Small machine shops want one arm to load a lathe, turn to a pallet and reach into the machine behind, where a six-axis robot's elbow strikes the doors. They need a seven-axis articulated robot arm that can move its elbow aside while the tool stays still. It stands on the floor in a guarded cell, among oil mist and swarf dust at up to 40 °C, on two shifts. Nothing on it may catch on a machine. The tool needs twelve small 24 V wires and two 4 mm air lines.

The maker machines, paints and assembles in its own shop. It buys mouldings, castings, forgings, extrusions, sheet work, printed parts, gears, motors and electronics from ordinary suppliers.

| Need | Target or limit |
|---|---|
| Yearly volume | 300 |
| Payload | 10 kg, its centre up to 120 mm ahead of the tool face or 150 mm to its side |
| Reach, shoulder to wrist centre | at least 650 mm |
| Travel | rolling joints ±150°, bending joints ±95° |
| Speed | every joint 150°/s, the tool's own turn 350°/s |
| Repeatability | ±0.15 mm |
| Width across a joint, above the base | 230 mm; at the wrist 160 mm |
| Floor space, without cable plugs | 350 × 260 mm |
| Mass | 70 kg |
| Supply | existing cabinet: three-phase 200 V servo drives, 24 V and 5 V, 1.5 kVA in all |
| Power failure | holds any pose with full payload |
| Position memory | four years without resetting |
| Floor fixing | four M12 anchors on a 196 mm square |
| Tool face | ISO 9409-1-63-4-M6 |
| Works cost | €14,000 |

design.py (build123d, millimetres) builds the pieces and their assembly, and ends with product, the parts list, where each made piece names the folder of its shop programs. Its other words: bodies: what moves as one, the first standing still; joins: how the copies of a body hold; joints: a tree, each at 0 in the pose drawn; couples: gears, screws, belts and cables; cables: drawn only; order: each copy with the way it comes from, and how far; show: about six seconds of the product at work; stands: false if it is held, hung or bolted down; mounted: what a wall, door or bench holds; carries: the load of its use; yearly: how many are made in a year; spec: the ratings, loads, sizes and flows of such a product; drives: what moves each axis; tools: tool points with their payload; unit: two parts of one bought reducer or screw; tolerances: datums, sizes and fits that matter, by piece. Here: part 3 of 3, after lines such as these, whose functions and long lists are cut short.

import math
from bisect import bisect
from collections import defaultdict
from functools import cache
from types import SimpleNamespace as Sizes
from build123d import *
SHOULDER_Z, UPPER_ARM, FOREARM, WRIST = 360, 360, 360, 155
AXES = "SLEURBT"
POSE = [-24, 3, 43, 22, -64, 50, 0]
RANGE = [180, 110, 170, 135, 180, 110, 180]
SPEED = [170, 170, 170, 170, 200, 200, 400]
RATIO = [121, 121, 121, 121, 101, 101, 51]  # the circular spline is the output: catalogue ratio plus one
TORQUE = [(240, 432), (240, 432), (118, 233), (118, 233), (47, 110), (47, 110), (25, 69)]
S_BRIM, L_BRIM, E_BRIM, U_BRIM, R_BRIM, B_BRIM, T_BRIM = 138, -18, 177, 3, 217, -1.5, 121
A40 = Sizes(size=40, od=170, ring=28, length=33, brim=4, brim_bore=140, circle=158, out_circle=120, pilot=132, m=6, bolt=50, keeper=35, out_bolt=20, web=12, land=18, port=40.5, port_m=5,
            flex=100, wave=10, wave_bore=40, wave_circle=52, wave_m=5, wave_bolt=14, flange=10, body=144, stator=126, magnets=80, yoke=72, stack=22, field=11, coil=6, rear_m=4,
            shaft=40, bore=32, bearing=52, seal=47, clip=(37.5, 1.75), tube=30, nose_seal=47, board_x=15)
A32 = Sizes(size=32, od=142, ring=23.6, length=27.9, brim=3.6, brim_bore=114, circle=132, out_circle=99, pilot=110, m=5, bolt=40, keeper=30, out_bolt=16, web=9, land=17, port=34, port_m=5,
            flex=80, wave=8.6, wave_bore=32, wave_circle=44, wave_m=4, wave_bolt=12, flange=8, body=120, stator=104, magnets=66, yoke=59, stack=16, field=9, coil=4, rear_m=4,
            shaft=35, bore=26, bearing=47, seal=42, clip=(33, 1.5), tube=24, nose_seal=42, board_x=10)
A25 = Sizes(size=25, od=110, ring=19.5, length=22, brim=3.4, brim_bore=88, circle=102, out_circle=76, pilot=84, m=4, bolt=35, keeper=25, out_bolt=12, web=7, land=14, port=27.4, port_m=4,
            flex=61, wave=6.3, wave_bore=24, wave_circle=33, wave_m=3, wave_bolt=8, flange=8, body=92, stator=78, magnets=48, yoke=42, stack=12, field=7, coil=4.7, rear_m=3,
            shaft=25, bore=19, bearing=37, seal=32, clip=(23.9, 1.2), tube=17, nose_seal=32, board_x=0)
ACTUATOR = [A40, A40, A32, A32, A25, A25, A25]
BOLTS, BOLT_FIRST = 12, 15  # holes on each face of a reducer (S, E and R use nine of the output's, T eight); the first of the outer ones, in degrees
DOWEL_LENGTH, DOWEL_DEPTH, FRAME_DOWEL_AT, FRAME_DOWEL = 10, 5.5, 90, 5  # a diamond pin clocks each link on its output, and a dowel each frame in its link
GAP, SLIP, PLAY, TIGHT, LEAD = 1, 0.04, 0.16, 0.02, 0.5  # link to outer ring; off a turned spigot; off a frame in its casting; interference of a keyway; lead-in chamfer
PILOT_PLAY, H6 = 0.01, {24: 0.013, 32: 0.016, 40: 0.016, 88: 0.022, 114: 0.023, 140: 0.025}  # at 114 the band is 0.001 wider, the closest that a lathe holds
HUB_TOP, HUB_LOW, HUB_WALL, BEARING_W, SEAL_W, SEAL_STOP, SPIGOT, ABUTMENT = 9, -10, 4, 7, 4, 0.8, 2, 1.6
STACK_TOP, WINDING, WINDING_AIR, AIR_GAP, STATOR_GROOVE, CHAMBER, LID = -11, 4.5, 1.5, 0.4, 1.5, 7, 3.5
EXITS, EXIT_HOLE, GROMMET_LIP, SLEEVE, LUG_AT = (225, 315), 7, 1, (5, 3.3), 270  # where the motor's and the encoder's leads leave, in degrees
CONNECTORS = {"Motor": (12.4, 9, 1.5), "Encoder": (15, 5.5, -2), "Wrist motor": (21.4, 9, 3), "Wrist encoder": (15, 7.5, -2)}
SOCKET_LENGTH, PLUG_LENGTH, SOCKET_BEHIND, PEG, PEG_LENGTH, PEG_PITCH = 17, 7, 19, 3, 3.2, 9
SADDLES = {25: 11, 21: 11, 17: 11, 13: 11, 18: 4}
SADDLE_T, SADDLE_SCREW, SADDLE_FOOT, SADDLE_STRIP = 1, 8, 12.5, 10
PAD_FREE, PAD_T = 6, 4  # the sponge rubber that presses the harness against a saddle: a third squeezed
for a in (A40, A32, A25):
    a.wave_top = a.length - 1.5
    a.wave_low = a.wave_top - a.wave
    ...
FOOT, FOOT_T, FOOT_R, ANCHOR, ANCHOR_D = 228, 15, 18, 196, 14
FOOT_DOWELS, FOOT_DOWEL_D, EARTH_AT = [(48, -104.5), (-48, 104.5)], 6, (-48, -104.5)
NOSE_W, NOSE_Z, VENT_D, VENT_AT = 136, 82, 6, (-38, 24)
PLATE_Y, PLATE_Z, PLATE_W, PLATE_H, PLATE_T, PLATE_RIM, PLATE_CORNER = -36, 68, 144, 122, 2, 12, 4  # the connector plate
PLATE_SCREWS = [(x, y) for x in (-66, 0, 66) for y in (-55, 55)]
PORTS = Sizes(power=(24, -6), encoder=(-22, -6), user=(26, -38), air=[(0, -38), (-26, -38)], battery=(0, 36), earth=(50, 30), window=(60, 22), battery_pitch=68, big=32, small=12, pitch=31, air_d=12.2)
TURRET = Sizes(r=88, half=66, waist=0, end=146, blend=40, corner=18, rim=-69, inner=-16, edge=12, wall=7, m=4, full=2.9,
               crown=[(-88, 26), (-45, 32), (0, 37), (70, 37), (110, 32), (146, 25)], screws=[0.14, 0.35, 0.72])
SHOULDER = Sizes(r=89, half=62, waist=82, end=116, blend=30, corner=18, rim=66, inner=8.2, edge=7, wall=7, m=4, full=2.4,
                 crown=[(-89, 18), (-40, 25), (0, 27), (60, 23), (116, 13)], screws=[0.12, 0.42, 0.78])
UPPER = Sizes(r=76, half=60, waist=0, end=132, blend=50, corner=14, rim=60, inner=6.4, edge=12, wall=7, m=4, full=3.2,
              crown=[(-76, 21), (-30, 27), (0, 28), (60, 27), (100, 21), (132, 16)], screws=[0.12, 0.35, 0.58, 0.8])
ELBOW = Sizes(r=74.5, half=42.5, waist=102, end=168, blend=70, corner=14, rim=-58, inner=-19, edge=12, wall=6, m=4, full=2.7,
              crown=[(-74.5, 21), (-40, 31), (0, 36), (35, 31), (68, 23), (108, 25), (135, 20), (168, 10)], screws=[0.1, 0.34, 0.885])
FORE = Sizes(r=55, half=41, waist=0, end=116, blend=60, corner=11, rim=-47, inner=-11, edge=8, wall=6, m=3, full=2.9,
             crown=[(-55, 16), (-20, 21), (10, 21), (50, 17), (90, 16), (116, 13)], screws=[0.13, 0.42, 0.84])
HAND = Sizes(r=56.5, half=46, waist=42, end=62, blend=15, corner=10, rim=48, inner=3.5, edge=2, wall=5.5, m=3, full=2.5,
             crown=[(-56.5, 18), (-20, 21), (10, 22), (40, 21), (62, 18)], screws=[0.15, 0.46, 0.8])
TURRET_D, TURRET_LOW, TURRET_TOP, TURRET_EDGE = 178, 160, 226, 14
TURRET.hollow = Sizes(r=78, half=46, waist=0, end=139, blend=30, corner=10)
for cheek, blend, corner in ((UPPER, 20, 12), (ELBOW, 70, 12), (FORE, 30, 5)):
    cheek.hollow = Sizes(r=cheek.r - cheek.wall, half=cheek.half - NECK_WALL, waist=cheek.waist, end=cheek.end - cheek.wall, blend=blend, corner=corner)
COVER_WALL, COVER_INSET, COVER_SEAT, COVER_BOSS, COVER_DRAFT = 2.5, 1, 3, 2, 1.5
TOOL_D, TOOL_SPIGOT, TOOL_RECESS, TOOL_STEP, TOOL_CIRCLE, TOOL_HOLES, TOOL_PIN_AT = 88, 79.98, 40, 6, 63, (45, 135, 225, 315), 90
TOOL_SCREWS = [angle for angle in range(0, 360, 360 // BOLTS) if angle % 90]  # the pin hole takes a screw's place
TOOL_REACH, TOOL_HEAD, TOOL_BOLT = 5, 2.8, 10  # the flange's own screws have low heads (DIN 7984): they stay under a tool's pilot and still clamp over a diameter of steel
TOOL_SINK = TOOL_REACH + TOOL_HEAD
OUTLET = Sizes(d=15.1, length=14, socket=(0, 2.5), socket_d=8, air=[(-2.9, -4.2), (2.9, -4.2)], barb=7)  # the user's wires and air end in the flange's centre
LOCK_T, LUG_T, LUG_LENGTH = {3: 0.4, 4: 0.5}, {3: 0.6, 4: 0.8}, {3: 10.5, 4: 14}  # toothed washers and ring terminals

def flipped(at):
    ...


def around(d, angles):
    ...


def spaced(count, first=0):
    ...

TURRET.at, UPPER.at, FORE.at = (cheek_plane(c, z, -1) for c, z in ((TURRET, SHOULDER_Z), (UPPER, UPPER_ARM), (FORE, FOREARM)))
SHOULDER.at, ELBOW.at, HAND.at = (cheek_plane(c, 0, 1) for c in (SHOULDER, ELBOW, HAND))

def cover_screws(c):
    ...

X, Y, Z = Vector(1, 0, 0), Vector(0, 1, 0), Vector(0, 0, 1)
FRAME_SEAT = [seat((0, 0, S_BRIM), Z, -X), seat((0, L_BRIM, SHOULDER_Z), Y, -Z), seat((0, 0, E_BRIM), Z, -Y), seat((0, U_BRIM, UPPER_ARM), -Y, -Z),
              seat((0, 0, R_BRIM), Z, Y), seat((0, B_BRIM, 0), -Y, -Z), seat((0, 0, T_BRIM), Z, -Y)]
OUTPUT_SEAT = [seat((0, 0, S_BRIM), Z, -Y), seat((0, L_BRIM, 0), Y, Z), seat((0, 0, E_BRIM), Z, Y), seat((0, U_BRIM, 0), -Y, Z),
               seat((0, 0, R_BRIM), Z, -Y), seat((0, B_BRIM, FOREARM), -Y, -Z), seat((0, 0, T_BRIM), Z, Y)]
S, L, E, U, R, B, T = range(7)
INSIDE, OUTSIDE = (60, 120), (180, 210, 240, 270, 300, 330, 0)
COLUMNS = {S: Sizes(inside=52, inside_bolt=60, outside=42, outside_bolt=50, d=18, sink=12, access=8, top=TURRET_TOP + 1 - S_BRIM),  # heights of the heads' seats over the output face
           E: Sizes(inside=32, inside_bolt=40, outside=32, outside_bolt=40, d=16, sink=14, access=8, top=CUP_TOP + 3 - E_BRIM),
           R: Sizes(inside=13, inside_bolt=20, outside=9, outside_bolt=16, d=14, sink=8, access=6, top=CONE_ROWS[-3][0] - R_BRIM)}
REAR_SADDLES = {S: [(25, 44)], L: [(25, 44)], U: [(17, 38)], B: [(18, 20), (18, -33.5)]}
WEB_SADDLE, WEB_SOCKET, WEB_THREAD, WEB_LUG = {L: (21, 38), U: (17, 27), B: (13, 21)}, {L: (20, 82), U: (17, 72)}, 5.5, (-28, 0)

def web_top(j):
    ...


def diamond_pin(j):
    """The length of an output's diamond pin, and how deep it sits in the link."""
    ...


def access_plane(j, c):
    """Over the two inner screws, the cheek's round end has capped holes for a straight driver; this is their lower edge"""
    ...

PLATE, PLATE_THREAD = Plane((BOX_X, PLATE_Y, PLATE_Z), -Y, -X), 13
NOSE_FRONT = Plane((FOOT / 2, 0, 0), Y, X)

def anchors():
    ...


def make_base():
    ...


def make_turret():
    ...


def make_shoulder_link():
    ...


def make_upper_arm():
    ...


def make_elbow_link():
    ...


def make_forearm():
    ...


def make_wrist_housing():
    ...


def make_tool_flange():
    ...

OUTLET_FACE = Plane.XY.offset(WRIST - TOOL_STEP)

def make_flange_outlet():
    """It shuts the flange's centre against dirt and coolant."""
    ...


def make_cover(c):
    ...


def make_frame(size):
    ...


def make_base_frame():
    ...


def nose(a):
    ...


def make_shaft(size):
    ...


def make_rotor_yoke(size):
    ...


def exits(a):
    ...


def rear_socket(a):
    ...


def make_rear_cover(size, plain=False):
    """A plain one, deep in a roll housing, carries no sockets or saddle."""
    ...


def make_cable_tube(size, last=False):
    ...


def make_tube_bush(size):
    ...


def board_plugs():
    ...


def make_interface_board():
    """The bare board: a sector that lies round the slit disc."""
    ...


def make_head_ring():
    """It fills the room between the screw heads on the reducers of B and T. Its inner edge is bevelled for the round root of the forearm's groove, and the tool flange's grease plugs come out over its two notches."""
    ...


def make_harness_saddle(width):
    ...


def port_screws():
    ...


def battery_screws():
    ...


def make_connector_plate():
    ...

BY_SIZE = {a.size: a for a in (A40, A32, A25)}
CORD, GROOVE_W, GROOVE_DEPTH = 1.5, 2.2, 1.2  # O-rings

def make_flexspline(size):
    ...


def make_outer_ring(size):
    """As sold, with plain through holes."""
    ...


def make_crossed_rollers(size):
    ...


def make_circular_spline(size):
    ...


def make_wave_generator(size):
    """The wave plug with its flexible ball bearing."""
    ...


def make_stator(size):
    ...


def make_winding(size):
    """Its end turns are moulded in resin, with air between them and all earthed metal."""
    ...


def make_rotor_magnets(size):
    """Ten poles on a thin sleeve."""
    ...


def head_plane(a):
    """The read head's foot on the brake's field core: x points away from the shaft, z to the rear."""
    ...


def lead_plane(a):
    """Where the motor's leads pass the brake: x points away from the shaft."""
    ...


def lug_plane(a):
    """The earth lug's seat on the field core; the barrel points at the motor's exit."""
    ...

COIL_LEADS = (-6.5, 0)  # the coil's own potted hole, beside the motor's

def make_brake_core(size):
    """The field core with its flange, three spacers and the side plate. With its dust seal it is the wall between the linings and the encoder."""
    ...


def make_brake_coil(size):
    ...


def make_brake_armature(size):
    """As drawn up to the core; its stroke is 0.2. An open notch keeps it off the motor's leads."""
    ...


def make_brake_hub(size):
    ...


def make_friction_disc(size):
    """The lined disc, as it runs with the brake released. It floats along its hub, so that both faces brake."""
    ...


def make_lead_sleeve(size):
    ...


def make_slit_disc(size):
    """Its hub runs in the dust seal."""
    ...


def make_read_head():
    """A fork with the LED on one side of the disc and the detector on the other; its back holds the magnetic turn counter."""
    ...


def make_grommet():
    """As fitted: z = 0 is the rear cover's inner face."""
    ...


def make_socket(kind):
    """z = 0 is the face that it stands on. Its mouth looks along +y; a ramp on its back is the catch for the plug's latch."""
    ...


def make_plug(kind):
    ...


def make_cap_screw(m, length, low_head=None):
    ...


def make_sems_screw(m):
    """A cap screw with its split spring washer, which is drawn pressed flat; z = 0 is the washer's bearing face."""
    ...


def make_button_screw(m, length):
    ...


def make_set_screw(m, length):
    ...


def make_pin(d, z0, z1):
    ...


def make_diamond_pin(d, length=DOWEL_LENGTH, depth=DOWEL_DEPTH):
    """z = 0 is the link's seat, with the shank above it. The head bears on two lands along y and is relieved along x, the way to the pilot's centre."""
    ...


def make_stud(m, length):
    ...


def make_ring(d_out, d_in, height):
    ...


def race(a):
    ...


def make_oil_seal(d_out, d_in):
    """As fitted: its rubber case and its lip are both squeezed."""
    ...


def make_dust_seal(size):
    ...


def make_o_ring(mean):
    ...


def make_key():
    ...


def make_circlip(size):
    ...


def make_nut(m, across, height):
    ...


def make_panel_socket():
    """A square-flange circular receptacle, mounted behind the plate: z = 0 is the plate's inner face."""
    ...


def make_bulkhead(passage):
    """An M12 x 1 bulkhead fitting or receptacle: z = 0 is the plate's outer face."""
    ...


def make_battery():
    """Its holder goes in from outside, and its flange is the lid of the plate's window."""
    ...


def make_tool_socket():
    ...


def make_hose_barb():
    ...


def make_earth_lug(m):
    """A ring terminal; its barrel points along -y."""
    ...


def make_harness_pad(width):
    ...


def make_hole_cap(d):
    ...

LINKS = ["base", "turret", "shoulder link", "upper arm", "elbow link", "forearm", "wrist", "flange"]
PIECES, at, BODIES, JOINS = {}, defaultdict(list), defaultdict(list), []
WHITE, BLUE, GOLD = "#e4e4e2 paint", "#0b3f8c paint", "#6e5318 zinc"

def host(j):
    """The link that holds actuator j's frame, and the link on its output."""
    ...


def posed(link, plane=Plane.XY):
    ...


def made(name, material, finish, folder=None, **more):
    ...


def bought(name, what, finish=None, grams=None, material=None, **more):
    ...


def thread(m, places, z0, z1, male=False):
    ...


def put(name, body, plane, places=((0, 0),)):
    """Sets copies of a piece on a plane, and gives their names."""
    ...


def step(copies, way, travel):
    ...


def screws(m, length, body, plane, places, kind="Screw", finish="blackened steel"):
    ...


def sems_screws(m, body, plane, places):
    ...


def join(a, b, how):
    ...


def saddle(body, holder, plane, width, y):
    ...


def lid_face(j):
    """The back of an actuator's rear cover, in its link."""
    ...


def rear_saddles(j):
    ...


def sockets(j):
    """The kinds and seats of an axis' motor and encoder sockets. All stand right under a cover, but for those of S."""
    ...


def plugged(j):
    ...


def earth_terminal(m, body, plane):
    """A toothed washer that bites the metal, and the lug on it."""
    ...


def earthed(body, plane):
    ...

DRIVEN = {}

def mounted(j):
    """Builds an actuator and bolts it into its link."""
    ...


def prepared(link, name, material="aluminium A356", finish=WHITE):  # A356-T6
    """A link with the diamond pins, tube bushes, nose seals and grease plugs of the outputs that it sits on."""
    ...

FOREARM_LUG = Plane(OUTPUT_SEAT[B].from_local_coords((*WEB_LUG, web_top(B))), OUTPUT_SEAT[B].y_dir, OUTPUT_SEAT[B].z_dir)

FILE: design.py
def on_output(j, c=None):
    """The screws that hold a link on an output."""
    a, link = ACTUATOR[j], host(j)[1]
    body, there = LINKS[link], posed(link, OUTPUT_SEAT[j])
    if j == T:
        name = bought(f"Low head screw M{a.m}x{TOOL_BOLT}", f"low head socket cap screw DIN 7984 M{a.m}x{TOOL_BOLT} 10.9", "blackened steel", threads=thread(a.m, [(0, 0)], 0, -TOOL_BOLT, True))
        return [step(put(name, body, there.offset(WRIST - T_BRIM - TOOL_SINK), around(a.out_circle, TOOL_SCREWS)), there.z_dir, TOOL_BOLT + 2)]
    if j not in COLUMNS:
        held = saddle(body, [body.capitalize() + "-1"], there.offset(web_top(j)), *WEB_SADDLE[j])
        held += earthed(body, posed(link, FOREARM_LUG)) if j == B else []
        return [screws(a.m, a.out_bolt, body, there.offset(a.length + a.web), around(a.out_circle, spaced(BOLTS))), *held]
    k = COLUMNS[j]
    inner = screws(a.m, k.inside_bolt, body, there.offset(a.length + k.inside), around(a.out_circle, INSIDE))
    steps = [{"put": inner["put"], "path": [list(there.z_dir * (k.inside_bolt + 3)), list(posed(link, c.at).z_dir * 60)]},
             screws(a.m, k.outside_bolt, body, there.offset(a.length + k.outside), around(a.out_circle, OUTSIDE), "Screw" if j == S else "Painted screw") | {"travel": 70}]
    capped = [(f"Access cap {k.access}", k.access, posed(link, access_plane(j, c)), INSIDE)] + [("Hole cap", k.sink, there.offset(TURRET_TOP + 0.8 - S_BRIM), OUTSIDE)] * (j == S)
    for name, d, plane, angles in capped:
        caps = put(bought(name, f"flush cap {d} mm with pry slot", "#e4e4e2 plastic", 0.4, "LDPE"), body, plane, around(a.out_circle, angles))
        JOINS.extend([cap, body.capitalize() + "-1", "press"] for cap in caps)
        steps.append(step(caps, there.z_dir, 10))
    return steps


def linked(j, name, c=None, **how):
    """Sets the next link on actuator j's output."""
    way = posed(j + 1, OUTPUT_SEAT[j]).z_dir
    return [{"group": name.lower(), "steps": prepared(j + 1, name, **how)}, step([f"@{name.lower()}"], way, 130 if j % 2 else 60), *on_output(j, c)]


def covered(link, name, c):
    plane = posed(link, c.at)
    return [step(put(made(name, "ABS", BLUE), LINKS[link], plane), plane.z_dir, 40), sems_screws(c.m, LINKS[link], plane.offset(COVER_SEAT), cover_screws(c))]


PLATE_LUG = Plane(PLATE.from_local_coords(PORTS.earth), -PLATE.x_dir, -PLATE.z_dir)


def connector_panel():
    outside = PLATE.offset(PLATE_T)
    steps = [{"put": put(made("Connector plate", "steel DC01", "zinc steel"), "base", PLATE)}]
    corners = [(i * PORTS.pitch / 2, k * PORTS.pitch / 2) for i in (-1, 1) for k in (-1, 1)]
    for name, what, place in (("Power receptacle", "circular receptacle 43-pole 250 V 10 A", PORTS.power), ("Encoder receptacle", "circular receptacle 37-pole 30 V 3 A", PORTS.encoder)):
        steps.append(step(put(bought(name, what, "#4b5040 paint", 70, threads=thread(3, corners, 0, -4)), "base", PLATE, [place]), -PLATE.z_dir, 30))
    pack = bought("Battery pack", "primary lithium cell ER17505 3.6 V 3.6 Ah with fuse and protection diode, in its holder", "black plastic", 35)
    steps.append(sems_screws(3, "base", outside, port_screws()))
    fine = [{"male": True, "d": 12, "pitch": 1, "from": [0, 0, 0], "to": [0, 0, -14]}]
    fittings = put(bought("User receptacle", "M12 receptacle 12-pole 30 V 1.5 A", "nickel", 15, threads=fine), "base", outside, [PORTS.user])
    fittings += put(bought("Air inlet", "bulkhead push-in fitting 4 mm M12x1", "nickel", 18, threads=fine), "base", outside, PORTS.air)
    nuts = put(bought("Panel nut", "ISO4035 M12x1"), "base", PLATE.offset(-6), [PORTS.user, *PORTS.air])
    steps += [step(fittings, PLATE.z_dir, 20), step(nuts, -PLATE.z_dir, 20)]
    steps += [screws(4, 10, "base", outside, [PORTS.earth]), *earth_terminal(4, "base", PLATE_LUG),
              step(put(bought("Earth nut", "ISO4032 M4"), "base", PLATE_LUG.offset(LOCK_T[4] + LUG_T[4])), PLATE_LUG.z_dir, 15)]
    return [{"group": "connector panel", "steps": steps}, step(["@connector panel"], PLATE.z_dir, 40), sems_screws(4, "base", outside, PLATE_SCREWS),
            step(put(pack, "base", outside, [PORTS.battery]), PLATE.z_dir, 30), screws(3, 6, "base", outside.offset(3), battery_screws())]

def vented():
    """The filter is pressed in just under the face of the base's nose."""
    disc_in = put(bought("Vent filter", f"sintered bronze filter disc {VENT_D}x5", "brass", 0.8), "base", NOSE_FRONT.offset(-3), [VENT_AT])
    join(disc_in, ["Base-1"], "press")
    return [step(disc_in, X, 20)]


def anchored():
    foot = Plane.XY.offset(FOOT_T)
    studs = put(bought("Anchor stud", "ROD M12x40", "blackened steel"), "base", flipped(Plane.XY), anchors())
    washers = put(bought("Anchor washer", "ISO7089 M12", "blackened steel"), "base", foot, anchors())
    nuts = put(bought("Anchor nut", "ISO4032 M12", "blackened steel"), "base", foot.offset(2.5), anchors())
    earth = put(bought("Earth washer", "ISO7089 M6"), "base", foot, [EARTH_AT])
    return [step(studs, Z, 50), step(washers, Z, 30), step(nuts, Z, 30), step(earth, Z, 10), screws(6, 10, "base", foot.offset(1.6), [EARTH_AT], finish="zinc steel")]


ORDER = [{"put": put(made("Base", "cast iron", WHITE), "base", Plane.XY)}, *vented(), *anchored(),
         *mounted(S), *connector_panel(), *linked(S, "Turret", TURRET),
         *mounted(L), *plugged(L), *rear_saddles(L), *linked(L, "Shoulder link"),
         *mounted(E), *plugged(E), *linked(E, "Upper arm", UPPER),
         *mounted(U), *plugged(U), *rear_saddles(U), *linked(U, "Elbow link"),
         *mounted(R), *plugged(R), *linked(R, "Forearm", FORE),
         {"group": "wrist", "steps": [*prepared(6, "Wrist housing"), *mounted(B)]}, step(["@wrist"], posed(6).y_dir, 110), *on_output(B),
         *mounted(T), *plugged(B), *rear_saddles(B), *linked(T, "Tool flange", material="steel C45", finish=GOLD),
         *covered(1, "Turret cover", TURRET), *covered(2, "Shoulder cover", SHOULDER), *covered(3, "Upper arm cover", UPPER),
         *covered(4, "Elbow cover", ELBOW), *covered(5, "Forearm cover", FORE), *covered(6, "Wrist cover", HAND)]


# ================================================================ the harness
# It is of loose, finely stranded ETFE cores, greased where they twist, and of two air lines. The six cores of a motor or an encoder are drawn as one line
# The lines lie three deep, each in its own place (across, deep) of the bundle. Those of an axis pass through a saddle before they leave for their plugs.
ACROSS, DEEP, BEND = 2.1, 3.5, 15.6
PLACE = {S: (5, 1), L: (5, -1), E: (4, 0), U: (3, 1), R: (3, -1), B: (2, 0), T: (1, -1)}
OVER_LID = {j: lid_face(j).offset(PAD_T + SADDLES[saddles[0][0]] / 2).origin for j, saddles in REAR_SADDLES.items()}
OVER_WEB = {j: OUTPUT_SEAT[j].offset(web_top(j) + PAD_T + SADDLES[width] / 2).origin for j, (width, _) in WEB_SADDLE.items()}
# The bundle's corners (y, z) in each link, from the cable tube that it leaves to the one that it enters.
# It swings wide of the walls: that is the slack for the twist, which asks 4 mm at S, 3 at E, 2 at R and T and 1 at the pitch axes.
TRUNK = [
    [(-80, OVER_LID[S].Z), (0, OVER_LID[S].Z), (0, 85)],
    [(0, 177), (0, 199), (-44, 199), (-44, 243), (OVER_LID[L].Y, 277), (OVER_LID[L].Y, SHOULDER_Z), (-70, SHOULDER_Z)],
    [(20, 0), (OVER_WEB[L].Y, 0), (OVER_WEB[L].Y, 44), (46, 106), (0, 106), (0, 130)],
    [(0, 205), (0, 228), (41, 228), (41, 262), (OVER_LID[U].Y, 290), (OVER_LID[U].Y, UPPER_ARM), (50, UPPER_ARM)],
    [(-26, 0), (OVER_WEB[U].Y, 0), (OVER_WEB[U].Y, 152), (0, 152), (0, 176)],
    [(0, 238), (0, 258), (OVER_WEB[B].Y, 258), (OVER_WEB[B].Y, FOREARM), (-24, FOREARM)],
    [(30, 3), (OVER_LID[B].Y, 3), (OVER_LID[B].Y, 51), (40.5, 51), (25, 65.2), (-3.5, 65.2), (-3.5, 84)],  # the three user lines only
]
# Where the lines of an axis leave the bundle: the last corner that they share with it, and the z of their saddle's far edge.
SPUR = {L: (4, SHOULDER_Z - REAR_SADDLES[L][0][1] + SADDLE_STRIP / 2), E: (1, WEB_SADDLE[L][1] + SADDLE_STRIP / 2),
        U: (4, UPPER_ARM - REAR_SADDLES[U][0][1] + SADDLE_STRIP / 2), R: (1, WEB_SADDLE[U][1] + SADDLE_STRIP / 2)}
# On the rear cover of B: a line's place in the tube's mouth, its x under the saddle by kind, and its row in the shared plug as a share of the height.
WRIST_LINES = {B: ((5.2, 1.3), (5.5, -5.8), 0.3), T: ((2.05, 4), (1.5, -2.3), 0.76)}
DROP = {E: (111, 98), R: (156, 140), T: (51, 51)}  # the heights of the two corners between a deep actuator and its sockets
# The cores (diameter, colour, place) that leave an actuator: three phases, earth and the brake's pair; supply, backup and data pairs.
MOTOR_CORES = [(1.3, "red", -0.68, -0.68), (1.3, "red", 0.68, -0.68), (1.3, "red", -0.68, 0.68), (1.3, "green", 0.68, 0.68), (0.9, "white", -1.55, 0), (0.9, "white", 1.55, 0)]
ENCODER_CORES = [(0.8, "grey", x, y) for x in (-0.85, 0, 0.85) for y in (-0.43, 0.43)]
CABLES = []


def beside(line, wide, across, deep, radius):
    """One line's corners beside a bundle's middle, each with its bend radius."""
    corners = []
    for k, p in enumerate(line):
        before, after = ((b - a).normalized() for a, b in (line[max(k - 1, 0):][:2], line[min(k, len(line) - 2):][:2]))
        side = wide.cross(before + after) / (1 + before.dot(after))
        corners.append((p + wide * across + side * deep, radius - deep * math.copysign(1, before.cross(after).dot(wide))))
    return corners


def laid(link, across, deep):
    """In the base the bundle comes along x, from the connector plate."""
    line = [Vector(0, y, z) if link else Vector(y, 0, z) for y, z in TRUNK[link]]
    return beside(line, X if link else -Y, across, deep, BEND if link < 6 else 12)


def rounded(corners):
    """Points and directions along a line whose corners are bent to their radii."""
    way = lambda k: (corners[k + 1][0] - corners[k][0]).normalized()
    points = [(corners[0][0], way(0))]
    for k, (p, radius) in enumerate(corners[1:-1], 1):
        half = math.radians(way(k - 1).get_angle(way(k))) / 2
        if half > 0.01:
            reach, middle = radius * math.tan(half), p + (way(k) - way(k - 1)).normalized() * radius * (1 / math.cos(half) - 1)
            points += [(p - way(k - 1) * reach, way(k - 1)), *[(middle, (way(k - 1) + way(k)).normalized())] * (half > 0.5), (p + way(k) * reach, way(k))]
    points.append((corners[-1][0], way(len(corners) - 2)))
    return [point for k, point in enumerate(points) if k == 0 or (point[0] - points[k - 1][0]).length > 0.3]


def jog(start, end, way):
    """Two equal arcs between parallel lines."""
    chord = (end - start).normalized()
    return [(start, way), ((start + end) / 2, chord * 2 * chord.dot(way) - way), (end, way)]


def through(link, points, plane=Plane.XY):
    plane = posed(link, plane)
    turn = lambda v: plane.x_dir * v.X + plane.y_dir * v.Y + plane.z_dir * v.Z
    return [[LINKS[link], [round(c, 2) for c in plane.origin + turn(p)], [round(c, 4) for c in turn(way)]] for p, way in points]


def barrel(m, plane):
    """Where a lead leaves a lug, and which way."""
    return plane.from_local_coords((0, -LUG_LENGTH[m], LOCK_T[m] + m / 2)), -plane.y_dir


def cable(d, finish, start, across, deep, last, ending):
    points = [["base", list(PLATE.from_local_coords(start)), list(X)]]
    for link in range(last):
        points += through(link, rounded(laid(link, across, deep)))
    CABLES.append({"d": d, "finish": finish, "through": points + ending})


def wrist_loop(mouth, x, turn, high):
    """Out of the tube of B, under the saddle, and round to the plug."""
    level, edge, end = PAD_T + 2, REAR_SADDLES[B][0][1] + SADDLE_STRIP / 2, rear_socket(A25)[1] + SOCKET_LENGTH / 2 + PLUG_LENGTH
    points = rounded([(Vector(*mouth, -22), 0), (Vector(*mouth, level), 12), (Vector(x, edge, level), 0)])
    points += [(Vector(x + turn * (1 - c), edge + abs(turn) * s, high + (level - high) * max(c, 0)), Vector(math.copysign(s, turn), c, 0)) for c, s in around(2, (90, 180))]
    return through(6, [*points, (Vector(x + 2 * turn, end, high), -Y)], lid_face(B))


def pigtail(j, exit_at, socket, cores):
    """The cores from the inside of an actuator's rear cover to their socket's back."""
    a, at, (kind, plane) = ACTUATOR[j], FRAME_SEAT[j], socket
    high = CONNECTORS[kind][1] * (WRIST_LINES[j][2] if j >= B else 0.5)
    start, end = at.from_local_coords((*exit_at, a.lid + GROMMET_LIP)), plane.from_local_coords((0, -SOCKET_LENGTH / 2, high))
    corners = [Vector(p.X, p.Y, z) for p, z in zip((start, end), DROP[j])] if j in DROP else [at.from_local_coords((*exit_at, a.rear - high))]
    return [rounded(beside([start, *corners, end], at.x_dir, x, y, 4.6)) for _, _, x, y in cores]


for j, a in enumerate(ACTUATOR):
    link, at_j, wide = host(j)[0], FRAME_SEAT[j], X if j else -Y
    for n, ((kind, plane), d, finish, port) in enumerate(zip(sockets(j), (4, 3.5), ("#d2691e plastic", "#5b3f8c plastic"), (PORTS.power, PORTS.encoder))):
        height = CONNECTORS[kind][1]
        plug = plane.from_local_coords((0, SOCKET_LENGTH / 2 + PLUG_LENGTH, height / 2))
        sign = math.copysign(1, plug.dot(wide))
        across, deep = sign * PLACE[j][0] * ACROSS, PLACE[j][1] * DEEP
        corners = laid(link, across, deep)
        if j == S:
            ending = through(link, [*jog(corners[0][0], plug - X * 30, X), (plug, X)])
        elif j in SPUR:
            shared, z = SPUR[j]
            leaves = Vector(across, corners[shared][0].Y, z)
            ending = through(link, rounded([*corners[:shared + 1], (leaves, 0)])[:-1] + jog(leaves, plug, Z))
        else:
            (x, y), under, row = WRIST_LINES[j]
            ending = wrist_loop((sign * x, y), under[n], sign * 3 * d, row * height)
        pin = around(18, [360 * j / 7])[0]
        cable(d, finish, (port[0] + pin[0], port[1] + pin[1], -14), across, deep, link, ending)
    # Inside the actuator: the phases come down their sleeve, the brake's pair through the core, the encoder's pairs from the board; five cores join read head and board.
    inside = lambda point, way: (at_j.from_local_coords(point), at_j.from_local_coords(way) - at_j.origin)
    motor, encoder = (pigtail(j, *place, cores) for *place, cores in zip(exits(a), sockets(j), (MOTOR_CORES, ENCODER_CORES)))
    starts = [[(line[0][0] + at_j.z_dir * (a.stack_low - WINDING - a.lid - GROMMET_LIP), -at_j.z_dir)] for line in motor[:3]] + [[inside(*barrel(3, lug_plane(a)))]]
    starts += [[inside(lead_plane(a).from_local_coords((COIL_LEADS[0], y, z)), -Z) for z in (a.field_top - a.coil, a.field_low)] for y in (-0.5, 0.5)]
    outlet, inlet = (Vector(a.board_x + x, -y, a.field_low - 4.4) for x, y in board_plugs())
    toward = Vector(exits(a)[1][0] - outlet.X, exits(a)[1][1] - outlet.Y).normalized()
    starts += [[inside(outlet + toward.cross(Z) * 0.85 * (k - 2.5), toward)] for k in range(6)]
    leads = [(d, colour, start + line) for (d, colour, *_), start, line in zip(MOTOR_CORES + ENCODER_CORES, starts, motor + encoder)]
    leads += [(0.8, "grey", [inside(head_plane(a).from_local_coords((12 + k, 6, 4.6)), head_plane(a).y_dir), inside(inlet + X * k, -Y)]) for k in (-1.7, -0.85, 0, 0.85, 1.7)]
    CABLES += [{"d": d, "finish": f"{colour} plastic", "through": through(link, points)} for d, colour, points in leads]
for side, finish, start, end in ((0, "grey plastic", PORTS.user, OUTLET.socket), (-1, "#3a8fd8 plastic", PORTS.air[1], OUTLET.air[0]), (1, "#3a8fd8 plastic", PORTS.air[0], OUTLET.air[1])):
    ending = [(Vector(*end, -OUTLET.length - k), Z) for k in (OUTLET.barb + 2, 2 * abs(side))]
    cable(4, finish, (*start, PLATE_T - 14), side * ACROSS, abs(side) * DEEP, 6, through(6, rounded(laid(6, 2 * side * ACROSS, 0))) + through(7, ending, OUTLET_FACE))
# The battery's twin lead hangs in a loop, so that its holder can be drawn out of the window and the cell changed while the cabinet is on.
CABLES.append({"d": 2, "finish": "red plastic", "through": through(0, [(Vector(-20, PORTS.battery[1], PLATE_T - 20), -Z), (Vector(-40, 42, -32), -X), (Vector(-56, 20, -32), -Y),
                                                                       (Vector(-40, -2, -32), X), (Vector(*PORTS.encoder, -14), Z)], PLATE)})
# The forearm's earth lead runs beside the bundle through the tube of B, to the earth pin of the wrist's motor plug.
gap = Vector(-5.5, -3.2)
lead = [(OUTPUT_SEAT[B].to_local_coords(barrel(3, FOREARM_LUG)[0]), X), (Vector(-10, -3, web_top(B) + 3), X), (gap + Z * (A25.tube_top + 0.5), -Z)]
CABLES.append({"d": 1.3, "finish": "green plastic", "through": through(5, lead, OUTPUT_SEAT[B]) + wrist_loop((6.6, -1.4), 8.2, 6.5, 5.5)})
lug_end, earth_pin = PLATE.to_local_coords(barrel(4, PLATE_LUG)[0]), Vector(*PORTS.power, -14) + X * 13
CABLES.append({"d": 2.5, "finish": "green plastic", "through": through(0, [(lug_end, -Y), (lug_end - Vector(0, 12, 12), -Z), (earth_pin + Vector(6.5, 5, -9), Vector(-0.8, -0.6, 0)), (earth_pin, Z)], PLATE)})


if __name__ == "__main__":
    assembly = Compound(children=[
        at["Base"][0] * make_base(),  # Base-1
        at["Base frame"][0] * make_base_frame(),  # Base frame-1
        *[place * make_shaft(40) for place in at["Hollow shaft 40"]],  # Hollow shaft 40
        *[place * make_rotor_yoke(40) for place in at["Rotor yoke 40"]],  # Rotor yoke 40
        *[place * make_interface_board() for place in at["Interface board"]],  # Interface board
        *[place * make_rear_cover(40) for place in at["Rear cover 40"]],  # Rear cover 40
        *[place * make_cable_tube(40) for place in at["Cable tube 40"]],  # Cable tube 40
        *[place * make_harness_saddle(25) for place in at["Harness saddle"]],  # Harness saddle
        at["Connector plate"][0] * make_connector_plate(),  # Connector plate-1
        at["Turret"][0] * make_turret(),  # Turret-1
        *[place * make_tube_bush(40) for place in at["Tube bush 40"]],  # Tube bush 40
        at["Frame 40"][0] * make_frame(40),  # Frame 40-1
        at["Shoulder link"][0] * make_shoulder_link(),  # Shoulder link-1
        at["Harness saddle 21"][0] * make_harness_saddle(21),  # Harness saddle 21-1
        *[place * make_frame(32) for place in at["Frame 32"]],  # Frame 32
        *[place * make_shaft(32) for place in at["Hollow shaft 32"]],  # Hollow shaft 32
        *[place * make_rotor_yoke(32) for place in at["Rotor yoke 32"]],  # Rotor yoke 32
        at["Plain rear cover 32"][0] * make_rear_cover(32, True),  # Plain rear cover 32-1
        *[place * make_cable_tube(32) for place in at["Cable tube 32"]],  # Cable tube 32
        at["Upper arm"][0] * make_upper_arm(),  # Upper arm-1
        *[place * make_tube_bush(32) for place in at["Tube bush 32"]],  # Tube bush 32
        at["Rear cover 32"][0] * make_rear_cover(32),  # Rear cover 32-1
        *[place * make_harness_saddle(17) for place in at["Harness saddle 17"]],  # Harness saddle 17
        at["Elbow link"][0] * make_elbow_link(),  # Elbow link-1
        *[place * make_frame(25) for place in at["Frame 25"]],  # Frame 25
        *[place * make_shaft(25) for place in at["Hollow shaft 25"]],  # Hollow shaft 25
        *[place * make_rotor_yoke(25) for place in at["Rotor yoke 25"]],  # Rotor yoke 25
        *[place * make_rear_cover(25, True) for place in at["Plain rear cover 25"]],  # Plain rear cover 25
        *[place * make_cable_tube(25) for place in at["Cable tube 25"]],  # Cable tube 25
        at["Forearm"][0] * make_forearm(),  # Forearm-1
        *[place * make_tube_bush(25) for place in at["Tube bush 25"]],  # Tube bush 25
        at["Wrist housing"][0] * make_wrist_housing(),  # Wrist housing-1
        at["Rear cover 25"][0] * make_rear_cover(25),  # Rear cover 25-1
        *[place * make_head_ring() for place in at["Head ring"]],  # Head ring
        at["Harness saddle 13"][0] * make_harness_saddle(13),  # Harness saddle 13-1
        at["Cable tube 25 T"][0] * make_cable_tube(25, True),  # Cable tube 25 T-1
        *[place * make_harness_saddle(18) for place in at["Harness saddle 18"]],  # Harness saddle 18
        at["Tool flange"][0] * make_tool_flange(),  # Tool flange-1
        at["Flange outlet"][0] * make_flange_outlet(),  # Flange outlet-1
        at["Turret cover"][0] * make_cover(TURRET),  # Turret cover-1
        at["Shoulder cover"][0] * make_cover(SHOULDER),  # Shoulder cover-1
        at["Upper arm cover"][0] * make_cover(UPPER),  # Upper arm cover-1
        at["Elbow cover"][0] * make_cover(ELBOW),  # Elbow cover-1
        at["Forearm cover"][0] * make_cover(FORE),  # Forearm cover-1
        at["Wrist cover"][0] * make_cover(HAND),  # Wrist cover-1
        at["Vent filter"][0] * make_pin(VENT_D, -5, 0),  # Vent filter-1
        *[place * make_stud(12, 40) for place in at["Anchor stud"]],  # Anchor stud
        *[place * make_ring(24, 13, 2.5) for place in at["Anchor washer"]],  # Anchor washer
        *[place * make_nut(12, 18, 10.8) for place in at["Anchor nut"]],  # Anchor nut
        at["Earth washer"][0] * make_ring(12, 6.4, 1.6),  # Earth washer-1
        *[place * make_stator(40) for place in at["Stator 40"]],  # Stator 40
        *[place * make_winding(40) for place in at["Stator winding 40"]],  # Stator winding 40
        *[place * make_ring(A40.bearing, race(A40) + 0.1, BEARING_W) for place in at["Front bearing outer ring 40"]],  # Front bearing outer ring 40
        *[place * make_ring(race(A40), A40.shaft, BEARING_W) for place in at["Front bearing inner ring 40"]],  # Front bearing inner ring 40
        *[place * make_ring(A40.bearing, race(A40) + 0.1, BEARING_W) for place in at["Rear bearing outer ring 40"]],  # Rear bearing outer ring 40
        *[place * make_ring(race(A40), A40.shaft, BEARING_W) for place in at["Rear bearing inner ring 40"]],  # Rear bearing inner ring 40
        *[place * make_oil_seal(A40.seal, A40.shaft - SLIP / 2) for place in at["Shaft seal 40"]],  # Shaft seal 40
        *[place * make_key() for place in at["Key"]],  # Key
        *[place * make_rotor_magnets(40) for place in at["Rotor magnets 40"]],  # Rotor magnets 40
        *[place * make_brake_core(40) for place in at["Brake field core 40"]],  # Brake field core 40
        *[place * make_brake_coil(40) for place in at["Brake coil 40"]],  # Brake coil 40
        *[place * make_brake_armature(40) for place in at["Brake armature 40"]],  # Brake armature 40
        *[place * make_brake_hub(40) for place in at["Brake hub 40"]],  # Brake hub 40
        *[place * make_friction_disc(40) for place in at["Brake friction disc 40"]],  # Brake friction disc 40
        *[place * make_circlip(40) for place in at["Circlip 40"]],  # Circlip 40
        *[place * make_lead_sleeve(40) for place in at["Lead sleeve 40"]],  # Lead sleeve 40
        *[place * make_dust_seal(40) for place in at["Dust seal 40"]],  # Dust seal 40
        *[place * make_read_head() for place in at["Encoder read head"]],  # Encoder read head
        *[place * make_slit_disc(40) for place in at["Encoder slit disc 40"]],  # Encoder slit disc 40
        *[place * make_ring(6, 3.2, LOCK_T[3]) for place in at["Lock washer M3"]],  # Lock washer M3
        *[place * make_earth_lug(3) for place in at["Earth lug M3"]],  # Earth lug M3
        *[place * make_grommet() for place in at["Grommet"]],  # Grommet
        *[place * make_flexspline(40) for place in at["Flexspline 40"]],  # Flexspline 40
        *[place * make_wave_generator(40) for place in at["Wave generator 40"]],  # Wave generator 40
        *[place * make_circular_spline(40) for place in at["Circular spline 40"]],  # Circular spline 40
        *[place * make_outer_ring(40) for place in at["Output bearing ring 40"]],  # Output bearing ring 40
        *[place * make_crossed_rollers(40) for place in at["Crossed rollers 40"]],  # Crossed rollers 40
        *[place * make_o_ring(142 + CORD) for place in at["O-ring 142x1.5"]],  # O-ring 142x1.5
        *[place * make_o_ring(105 + CORD) for place in at["O-ring 105x1.5"]],  # O-ring 105x1.5
        *[place * make_pin(6, 0, DOWEL_LENGTH) for place in at["Dowel 6x10"]],  # Dowel 6x10
        *[place * make_diamond_pin(6) for place in at["Diamond pin 6x10"]],  # Diamond pin 6x10
        *[place * make_socket("Motor") for place in at["Motor socket"]],  # Motor socket
        *[place * make_plug("Motor") for place in at["Motor plug"]],  # Motor plug
        *[place * make_socket("Encoder") for place in at["Encoder socket"]],  # Encoder socket
        *[place * make_plug("Encoder") for place in at["Encoder plug"]],  # Encoder plug
        *[place * make_harness_pad(25) for place in at["Harness pad"]],  # Harness pad
        at["Power receptacle"][0] * make_panel_socket(),  # Power receptacle-1
        at["Encoder receptacle"][0] * make_panel_socket(),  # Encoder receptacle-1
        at["User receptacle"][0] * make_bulkhead(8),  # User receptacle-1
        *[place * make_bulkhead(4.1) for place in at["Air inlet"]],  # Air inlet
        *[place * make_nut(12, 18, 6) for place in at["Panel nut"]],  # Panel nut
        at["Lock washer M4"][0] * make_ring(8, 4.3, LOCK_T[4]),  # Lock washer M4-1
        at["Earth lug M4"][0] * make_earth_lug(4),  # Earth lug M4-1
        at["Earth nut"][0] * make_nut(4, 7, 3.2),  # Earth nut-1
        at["Battery pack"][0] * make_battery(),  # Battery pack-1
        *[place * make_oil_seal(A40.nose_seal, nose(A40)) for place in at["Nose seal 40"]],  # Nose seal 40
        *[place * make_hole_cap(8) for place in at["Access cap 8"]],  # Access cap 8
        *[place * make_hole_cap(12) for place in at["Hole cap"]],  # Hole cap
        at["Harness pad 21"][0] * make_harness_pad(21),  # Harness pad 21-1
        *[place * make_stator(32) for place in at["Stator 32"]],  # Stator 32
        *[place * make_winding(32) for place in at["Stator winding 32"]],  # Stator winding 32
        *[place * make_ring(A32.bearing, race(A32) + 0.1, BEARING_W) for place in at["Front bearing outer ring 32"]],  # Front bearing outer ring 32
        *[place * make_ring(race(A32), A32.shaft, BEARING_W) for place in at["Front bearing inner ring 32"]],  # Front bearing inner ring 32
        *[place * make_ring(A32.bearing, race(A32) + 0.1, BEARING_W) for place in at["Rear bearing outer ring 32"]],  # Rear bearing outer ring 32
        *[place * make_ring(race(A32), A32.shaft, BEARING_W) for place in at["Rear bearing inner ring 32"]],  # Rear bearing inner ring 32
        *[place * make_oil_seal(A32.seal, A32.shaft - SLIP / 2) for place in at["Shaft seal 32"]],  # Shaft seal 32
        *[place * make_rotor_magnets(32) for place in at["Rotor magnets 32"]],  # Rotor magnets 32
        *[place * make_brake_core(32) for place in at["Brake field core 32"]],  # Brake field core 32
        *[place * make_brake_coil(32) for place in at["Brake coil 32"]],  # Brake coil 32
        *[place * make_brake_armature(32) for place in at["Brake armature 32"]],  # Brake armature 32
        *[place * make_brake_hub(32) for place in at["Brake hub 32"]],  # Brake hub 32
        *[place * make_friction_disc(32) for place in at["Brake friction disc 32"]],  # Brake friction disc 32
        *[place * make_circlip(32) for place in at["Circlip 32"]],  # Circlip 32
        *[place * make_lead_sleeve(32) for place in at["Lead sleeve 32"]],  # Lead sleeve 32
        *[place * make_dust_seal(32) for place in at["Dust seal 32"]],  # Dust seal 32
        *[place * make_slit_disc(32) for place in at["Encoder slit disc 32"]],  # Encoder slit disc 32
        *[place * make_flexspline(32) for place in at["Flexspline 32"]],  # Flexspline 32
        *[place * make_wave_generator(32) for place in at["Wave generator 32"]],  # Wave generator 32
        *[place * make_circular_spline(32) for place in at["Circular spline 32"]],  # Circular spline 32
        *[place * make_outer_ring(32) for place in at["Output bearing ring 32"]],  # Output bearing ring 32
        *[place * make_crossed_rollers(32) for place in at["Crossed rollers 32"]],  # Crossed rollers 32
        *[place * make_o_ring(116 + CORD) for place in at["O-ring 116x1.5"]],  # O-ring 116x1.5
        *[place * make_o_ring(85 + CORD) for place in at["O-ring 85x1.5"]],  # O-ring 85x1.5
        *[place * make_pin(5, 0, DOWEL_LENGTH) for place in at["Dowel 5x10"]],  # Dowel 5x10
        *[place * make_diamond_pin(5) for place in at["Diamond pin 5x10"]],  # Diamond pin 5x10
        *[place * make_oil_seal(A32.nose_seal, nose(A32)) for place in at["Nose seal 32"]],  # Nose seal 32
        *[place * make_harness_pad(17) for place in at["Harness pad 17"]],  # Harness pad 17
        *[place * make_stator(25) for place in at["Stator 25"]],  # Stator 25
        *[place * make_winding(25) for place in at["Stator winding 25"]],  # Stator winding 25
        *[place * make_ring(A25.bearing, race(A25) + 0.1, BEARING_W) for place in at["Front bearing outer ring 25"]],  # Front bearing outer ring 25
        *[place * make_ring(race(A25), A25.shaft, BEARING_W) for place in at["Front bearing inner ring 25"]],  # Front bearing inner ring 25
        *[place * make_ring(A25.bearing, race(A25) + 0.1, BEARING_W) for place in at["Rear bearing outer ring 25"]],  # Rear bearing outer ring 25
        *[place * make_ring(race(A25), A25.shaft, BEARING_W) for place in at["Rear bearing inner ring 25"]],  # Rear bearing inner ring 25
        *[place * make_oil_seal(A25.seal, A25.shaft - SLIP / 2) for place in at["Shaft seal 25"]],  # Shaft seal 25
        *[place * make_rotor_magnets(25) for place in at["Rotor magnets 25"]],  # Rotor magnets 25
        *[place * make_brake_core(25) for place in at["Brake field core 25"]],  # Brake field core 25
        *[place * make_brake_coil(25) for place in at["Brake coil 25"]],  # Brake coil 25
        *[place * make_brake_armature(25) for place in at["Brake armature 25"]],  # Brake armature 25
        *[place * make_brake_hub(25) for place in at["Brake hub 25"]],  # Brake hub 25
        *[place * make_friction_disc(25) for place in at["Brake friction disc 25"]],  # Brake friction disc 25
        *[place * make_circlip(25) for place in at["Circlip 25"]],  # Circlip 25
        *[place * make_lead_sleeve(25) for place in at["Lead sleeve 25"]],  # Lead sleeve 25
        *[place * make_dust_seal(25) for place in at["Dust seal 25"]],  # Dust seal 25
        *[place * make_slit_disc(25) for place in at["Encoder slit disc 25"]],  # Encoder slit disc 25
        *[place * make_flexspline(25) for place in at["Flexspline 25"]],  # Flexspline 25
        *[place * make_wave_generator(25) for place in at["Wave generator 25"]],  # Wave generator 25
        *[place * make_circular_spline(25) for place in at["Circular spline 25"]],  # Circular spline 25
        *[place * make_outer_ring(25) for place in at["Output bearing ring 25"]],  # Output bearing ring 25
        *[place * make_crossed_rollers(25) for place in at["Crossed rollers 25"]],  # Crossed rollers 25
        *[place * make_o_ring(90 + CORD) for place in at["O-ring 90x1.5"]],  # O-ring 90x1.5
        *[place * make_o_ring(66 + CORD) for place in at["O-ring 66x1.5"]],  # O-ring 66x1.5
        *[place * make_pin(4, 0, DOWEL_LENGTH) for place in at["Dowel 4x10"]],  # Dowel 4x10
        *[place * make_diamond_pin(4) for place in at["Diamond pin 4x10"]],  # Diamond pin 4x10
        at["Diamond pin 4x8"][0] * make_diamond_pin(4, *diamond_pin(T)),  # Diamond pin 4x8-1
        *[place * make_oil_seal(A25.nose_seal, nose(A25)) for place in at["Nose seal 25"]],  # Nose seal 25
        *[place * make_hole_cap(6) for place in at["Access cap 6"]],  # Access cap 6
        at["Harness pad 13"][0] * make_harness_pad(13),  # Harness pad 13-1
        at["Flexspline 25 T"][0] * make_flexspline(25),  # Flexspline 25 T-1
        at["Wave generator 25 T"][0] * make_wave_generator(25),  # Wave generator 25 T-1
        at["Circular spline 25 T"][0] * make_circular_spline(25),  # Circular spline 25 T-1
        at["Output bearing ring 25 T"][0] * make_outer_ring(25),  # Output bearing ring 25 T-1
        at["Crossed rollers 25 T"][0] * make_crossed_rollers(25),  # Crossed rollers 25 T-1
        at["Wrist motor socket"][0] * make_socket("Wrist motor"),  # Wrist motor socket-1
        at["Wrist motor plug"][0] * make_plug("Wrist motor"),  # Wrist motor plug-1
        at["Wrist encoder socket"][0] * make_socket("Wrist encoder"),  # Wrist encoder socket-1
        at["Wrist encoder plug"][0] * make_plug("Wrist encoder"),  # Wrist encoder plug-1
        *[place * make_harness_pad(18) for place in at["Harness pad 18"]],  # Harness pad 18
        at["Tool socket"][0] * make_tool_socket(),  # Tool socket-1
        *[place * make_hose_barb() for place in at["Hose barb"]],  # Hose barb
        at["Screw M6x10"][0] * make_cap_screw(6, 10),  # Screw M6x10-1
        *[place * make_cap_screw(6, 16) for place in at["Painted screw M6x16"]],  # Painted screw M6x16
        *[place * make_set_screw(4, 8) for place in at["Set screw M4x8"]],  # Set screw M4x8
        *[place * make_button_screw(2.5, 5) for place in at["Button screw M2.5x5"]],  # Button screw M2.5x5
        *[place * make_set_screw(3, 3) for place in at["Set screw M3x3"]],  # Set screw M3x3
        *[place * make_button_screw(2.5, 6) for place in at["Button screw M2.5x6"]],  # Button screw M2.5x6
        *[place * make_cap_screw(3, 5) for place in at["Screw M3x5"]],  # Screw M3x5
        *[place * make_button_screw(4, 20) for place in at["Button screw M4x20"]],  # Button screw M4x20
        *[place * make_cap_screw(6, 40) for place in at["Screw M6x40"]],  # Screw M6x40
        *[place * make_cap_screw(5, 14) for place in at["Screw M5x14"]],  # Screw M5x14
        *[place * make_cap_screw(3, 6) for place in at["Screw M3x6"]],  # Screw M3x6
        at["Screw M4x10"][0] * make_cap_screw(4, 10),  # Screw M4x10-1
        *[place * make_cap_screw(4, TOOL_BOLT, TOOL_HEAD) for place in at["Low head screw M4x10"]],  # Low head screw M4x10
        *[place * make_sems_screw(3) for place in at["Screw with spring washer M3x10"]],  # Screw with spring washer M3x10
        *[place * make_sems_screw(4) for place in at["Screw with spring washer M4x12"]],  # Screw with spring washer M4x12
        *[place * make_set_screw(5, 5) for place in at["Set screw M5x5"]],  # Set screw M5x5
        *[place * make_cap_screw(6, 60) for place in at["Screw M6x60"]],  # Screw M6x60
        *[place * make_cap_screw(6, 50) for place in at["Screw M6x50"]],  # Screw M6x50
        *[place * make_cap_screw(3, 35) for place in at["Screw M3x35"]],  # Screw M3x35
        *[place * make_cap_screw(6, 20) for place in at["Screw M6x20"]],  # Screw M6x20
        *[place * make_cap_screw(5, 40) for place in at["Screw M5x40"]],  # Screw M5x40
        *[place * make_set_screw(4, 6) for place in at["Set screw M4x6"]],  # Set screw M4x6
        *[place * make_cap_screw(3, 30) for place in at["Screw M3x30"]],  # Screw M3x30
        *[place * make_cap_screw(4, 12) for place in at["Screw M4x12"]],  # Screw M4x12
        *[place * make_cap_screw(5, 40) for place in at["Painted screw M5x40"]],  # Painted screw M5x40
        *[place * make_cap_screw(5, 16) for place in at["Screw M5x16"]],  # Screw M5x16
        *[place * make_cap_screw(4, 35) for place in at["Screw M4x35"]],  # Screw M4x35
        *[place * make_button_screw(3, 20) for place in at["Button screw M3x20"]],  # Button screw M3x20
        *[place * make_cap_screw(3, 25) for place in at["Screw M3x25"]],  # Screw M3x25
        *[place * make_cap_screw(3, 8) for place in at["Screw M3x8"]],  # Screw M3x8
        *[place * make_set_screw(4, 5) for place in at["Set screw M4x5"]],  # Set screw M4x5
        *[place * make_cap_screw(4, 20) for place in at["Screw M4x20"]],  # Screw M4x20
        *[place * make_cap_screw(4, 16) for place in at["Painted screw M4x16"]],  # Painted screw M4x16
        *[place * make_cap_screw(4, 35) for place in at["Painted screw M4x35"]],  # Painted screw M4x35
        *[place * make_cap_screw(3, 25) for place in at["Painted screw M3x25"]],  # Painted screw M3x25
    ])


def axis(j):
    plane = posed(j + 1)
    return {"at": list(plane.origin), "axis": list(plane.y_dir if j % 2 else plane.z_dir)}


def move(seconds, *angles):
    return {"move": {name: angle - drawn for name, angle, drawn in zip(AXES, angles, POSE)}, "seconds": seconds}

def pilot_band(d, z):
    """The h6 band of a pilot that centres a reducer, from its size as drawn."""
    return {"features": [{"at": [(d - PILOT_PLAY) / 2, 0, z], "size": [round(PILOT_PLAY - H6[d], 3), PILOT_PLAY]}]}


product = {
    "name": "Motoman seven-axis robot arm",
    "yearly": 300,
    "pieces": PIECES,
    "bodies": dict(BODIES),
    "joins": JOINS,  # screws without a spring or toothed washer go in with threadlocker, which also seals the grease plugs, but the earth screws stay dry; the covers go on with a bead of sealant
    "joints": [{"name": name, "type": "hinge", "on": LINKS[j], "moves": LINKS[j + 1], **axis(j), "range": [-RANGE[j] - POSE[j], RANGE[j] - POSE[j]]} for j, name in enumerate(AXES)]
    + [{"name": d.body, "type": "hinge", "on": d.fixed, "moves": d.body, "at": list(d.here.origin), "axis": axis(j)["axis"]} for j, d in DRIVEN.items()],
    "couples": [{"follows": d.body, "drive": AXES[j], "ratio": -RATIO[j] if j == B else RATIO[j], "between": [d.wave, d.driven], "unit": True} for j, d in DRIVEN.items()],
    "drives": [{"joint": AXES[j], "by": [d.stator, d.rotor], "rated": TORQUE[j][0], "peak": TORQUE[j][1], "speed": SPEED[j], "brake": True} for j, d in DRIVEN.items()],
    "tools": [{"on": "Tool flange-1", "at": list(posed(7).from_local_coords((0, 0, WRIST))), "payload_kg": 10}],
    #   motors    200 V three-phase from one amplifier each: S, L 3.7 A (6.8 A peak); E, U 1.8 A (3.6 A); R, B, T 1 A (2.8 A). Power receptacle, orange line (0.5 mm2 cores), motor plug, three red leads to the stator.
    #   brakes    24 V from the brake drivers: 0.58, 0.42 and 0.29 A by size. One pair in the same orange line, two white leads to the coil.
    #   encoders  5 V, 0.1 A each, and an RS-485 pair at 4 Mbit/s. Encoder receptacle, violet line, encoder plug, grey leads to the interface board, which feeds the read head.
    #   backup    3.6 V from the battery pack on the connector plate, by the red lead to the encoder receptacle and one pair in each violet line. It feeds only the turn counters: 70 uA in all, five years on one cell.
    #   user      twelve wires for 24 V, 1 A (grey) and two 4 mm air lines (blue), from the connector plate to the socket and the two M3 ports in the flange's centre.
    #   earth     one core in each orange line, and a green lead to a lug of its own in each actuator, on the forearm and on the connector plate; the screw on the foot takes the 5.5 mm2 bonding wire.
    # The stop buttons on cabinet and pendant open the amplifiers' contactors and the brake rail, so that all seven brakes close. The arm works behind a guard.
    "cables": CABLES,
    "order": ORDER,
    "tolerances": {name: pilot_band(a.brim_bore, SPIGOT / 2) for name, a in (("Base frame", A40), ("Frame 40", A40), ("Frame 32", A32), ("Frame 25", A25))}
    | {f"Hollow shaft {a.size}": pilot_band(a.wave_bore, a.wave_low + a.wave / 2) for a in BY_SIZE.values()},
    "show": [move(1.3, -50, 45, 0, 85, 0, 50, 0), move(0.6, -50, 62, 0, 82, 0, 36, 90), move(1, -10, 15, 0, 70, 0, 60, 90), move(1.4, 130, 40, -75, 75, 70, -50, -120),
             move(0.6, 130, 55, -75, 50, 70, -45, -120), move(1.5, *POSE)],
    "stands": False,
    "mounted": ["Base-1", *(f"Anchor stud-{k}" for k in (1, 2, 3, 4))],
    "carries": [{"on": ["Tool flange-1"], "newtons": 100}],
    "spec": {"grams": 60000, "volts": 200, "watts": 1500, "mates": [["Tool flange-1", f"PCD {TOOL_CIRCLE}"], ["Base-1", f"holes {ANCHOR}"]],
             "loads": [{"joint": name, "newton_metres": peak} for name, (_, peak) in zip(AXES, TORQUE)]},
}
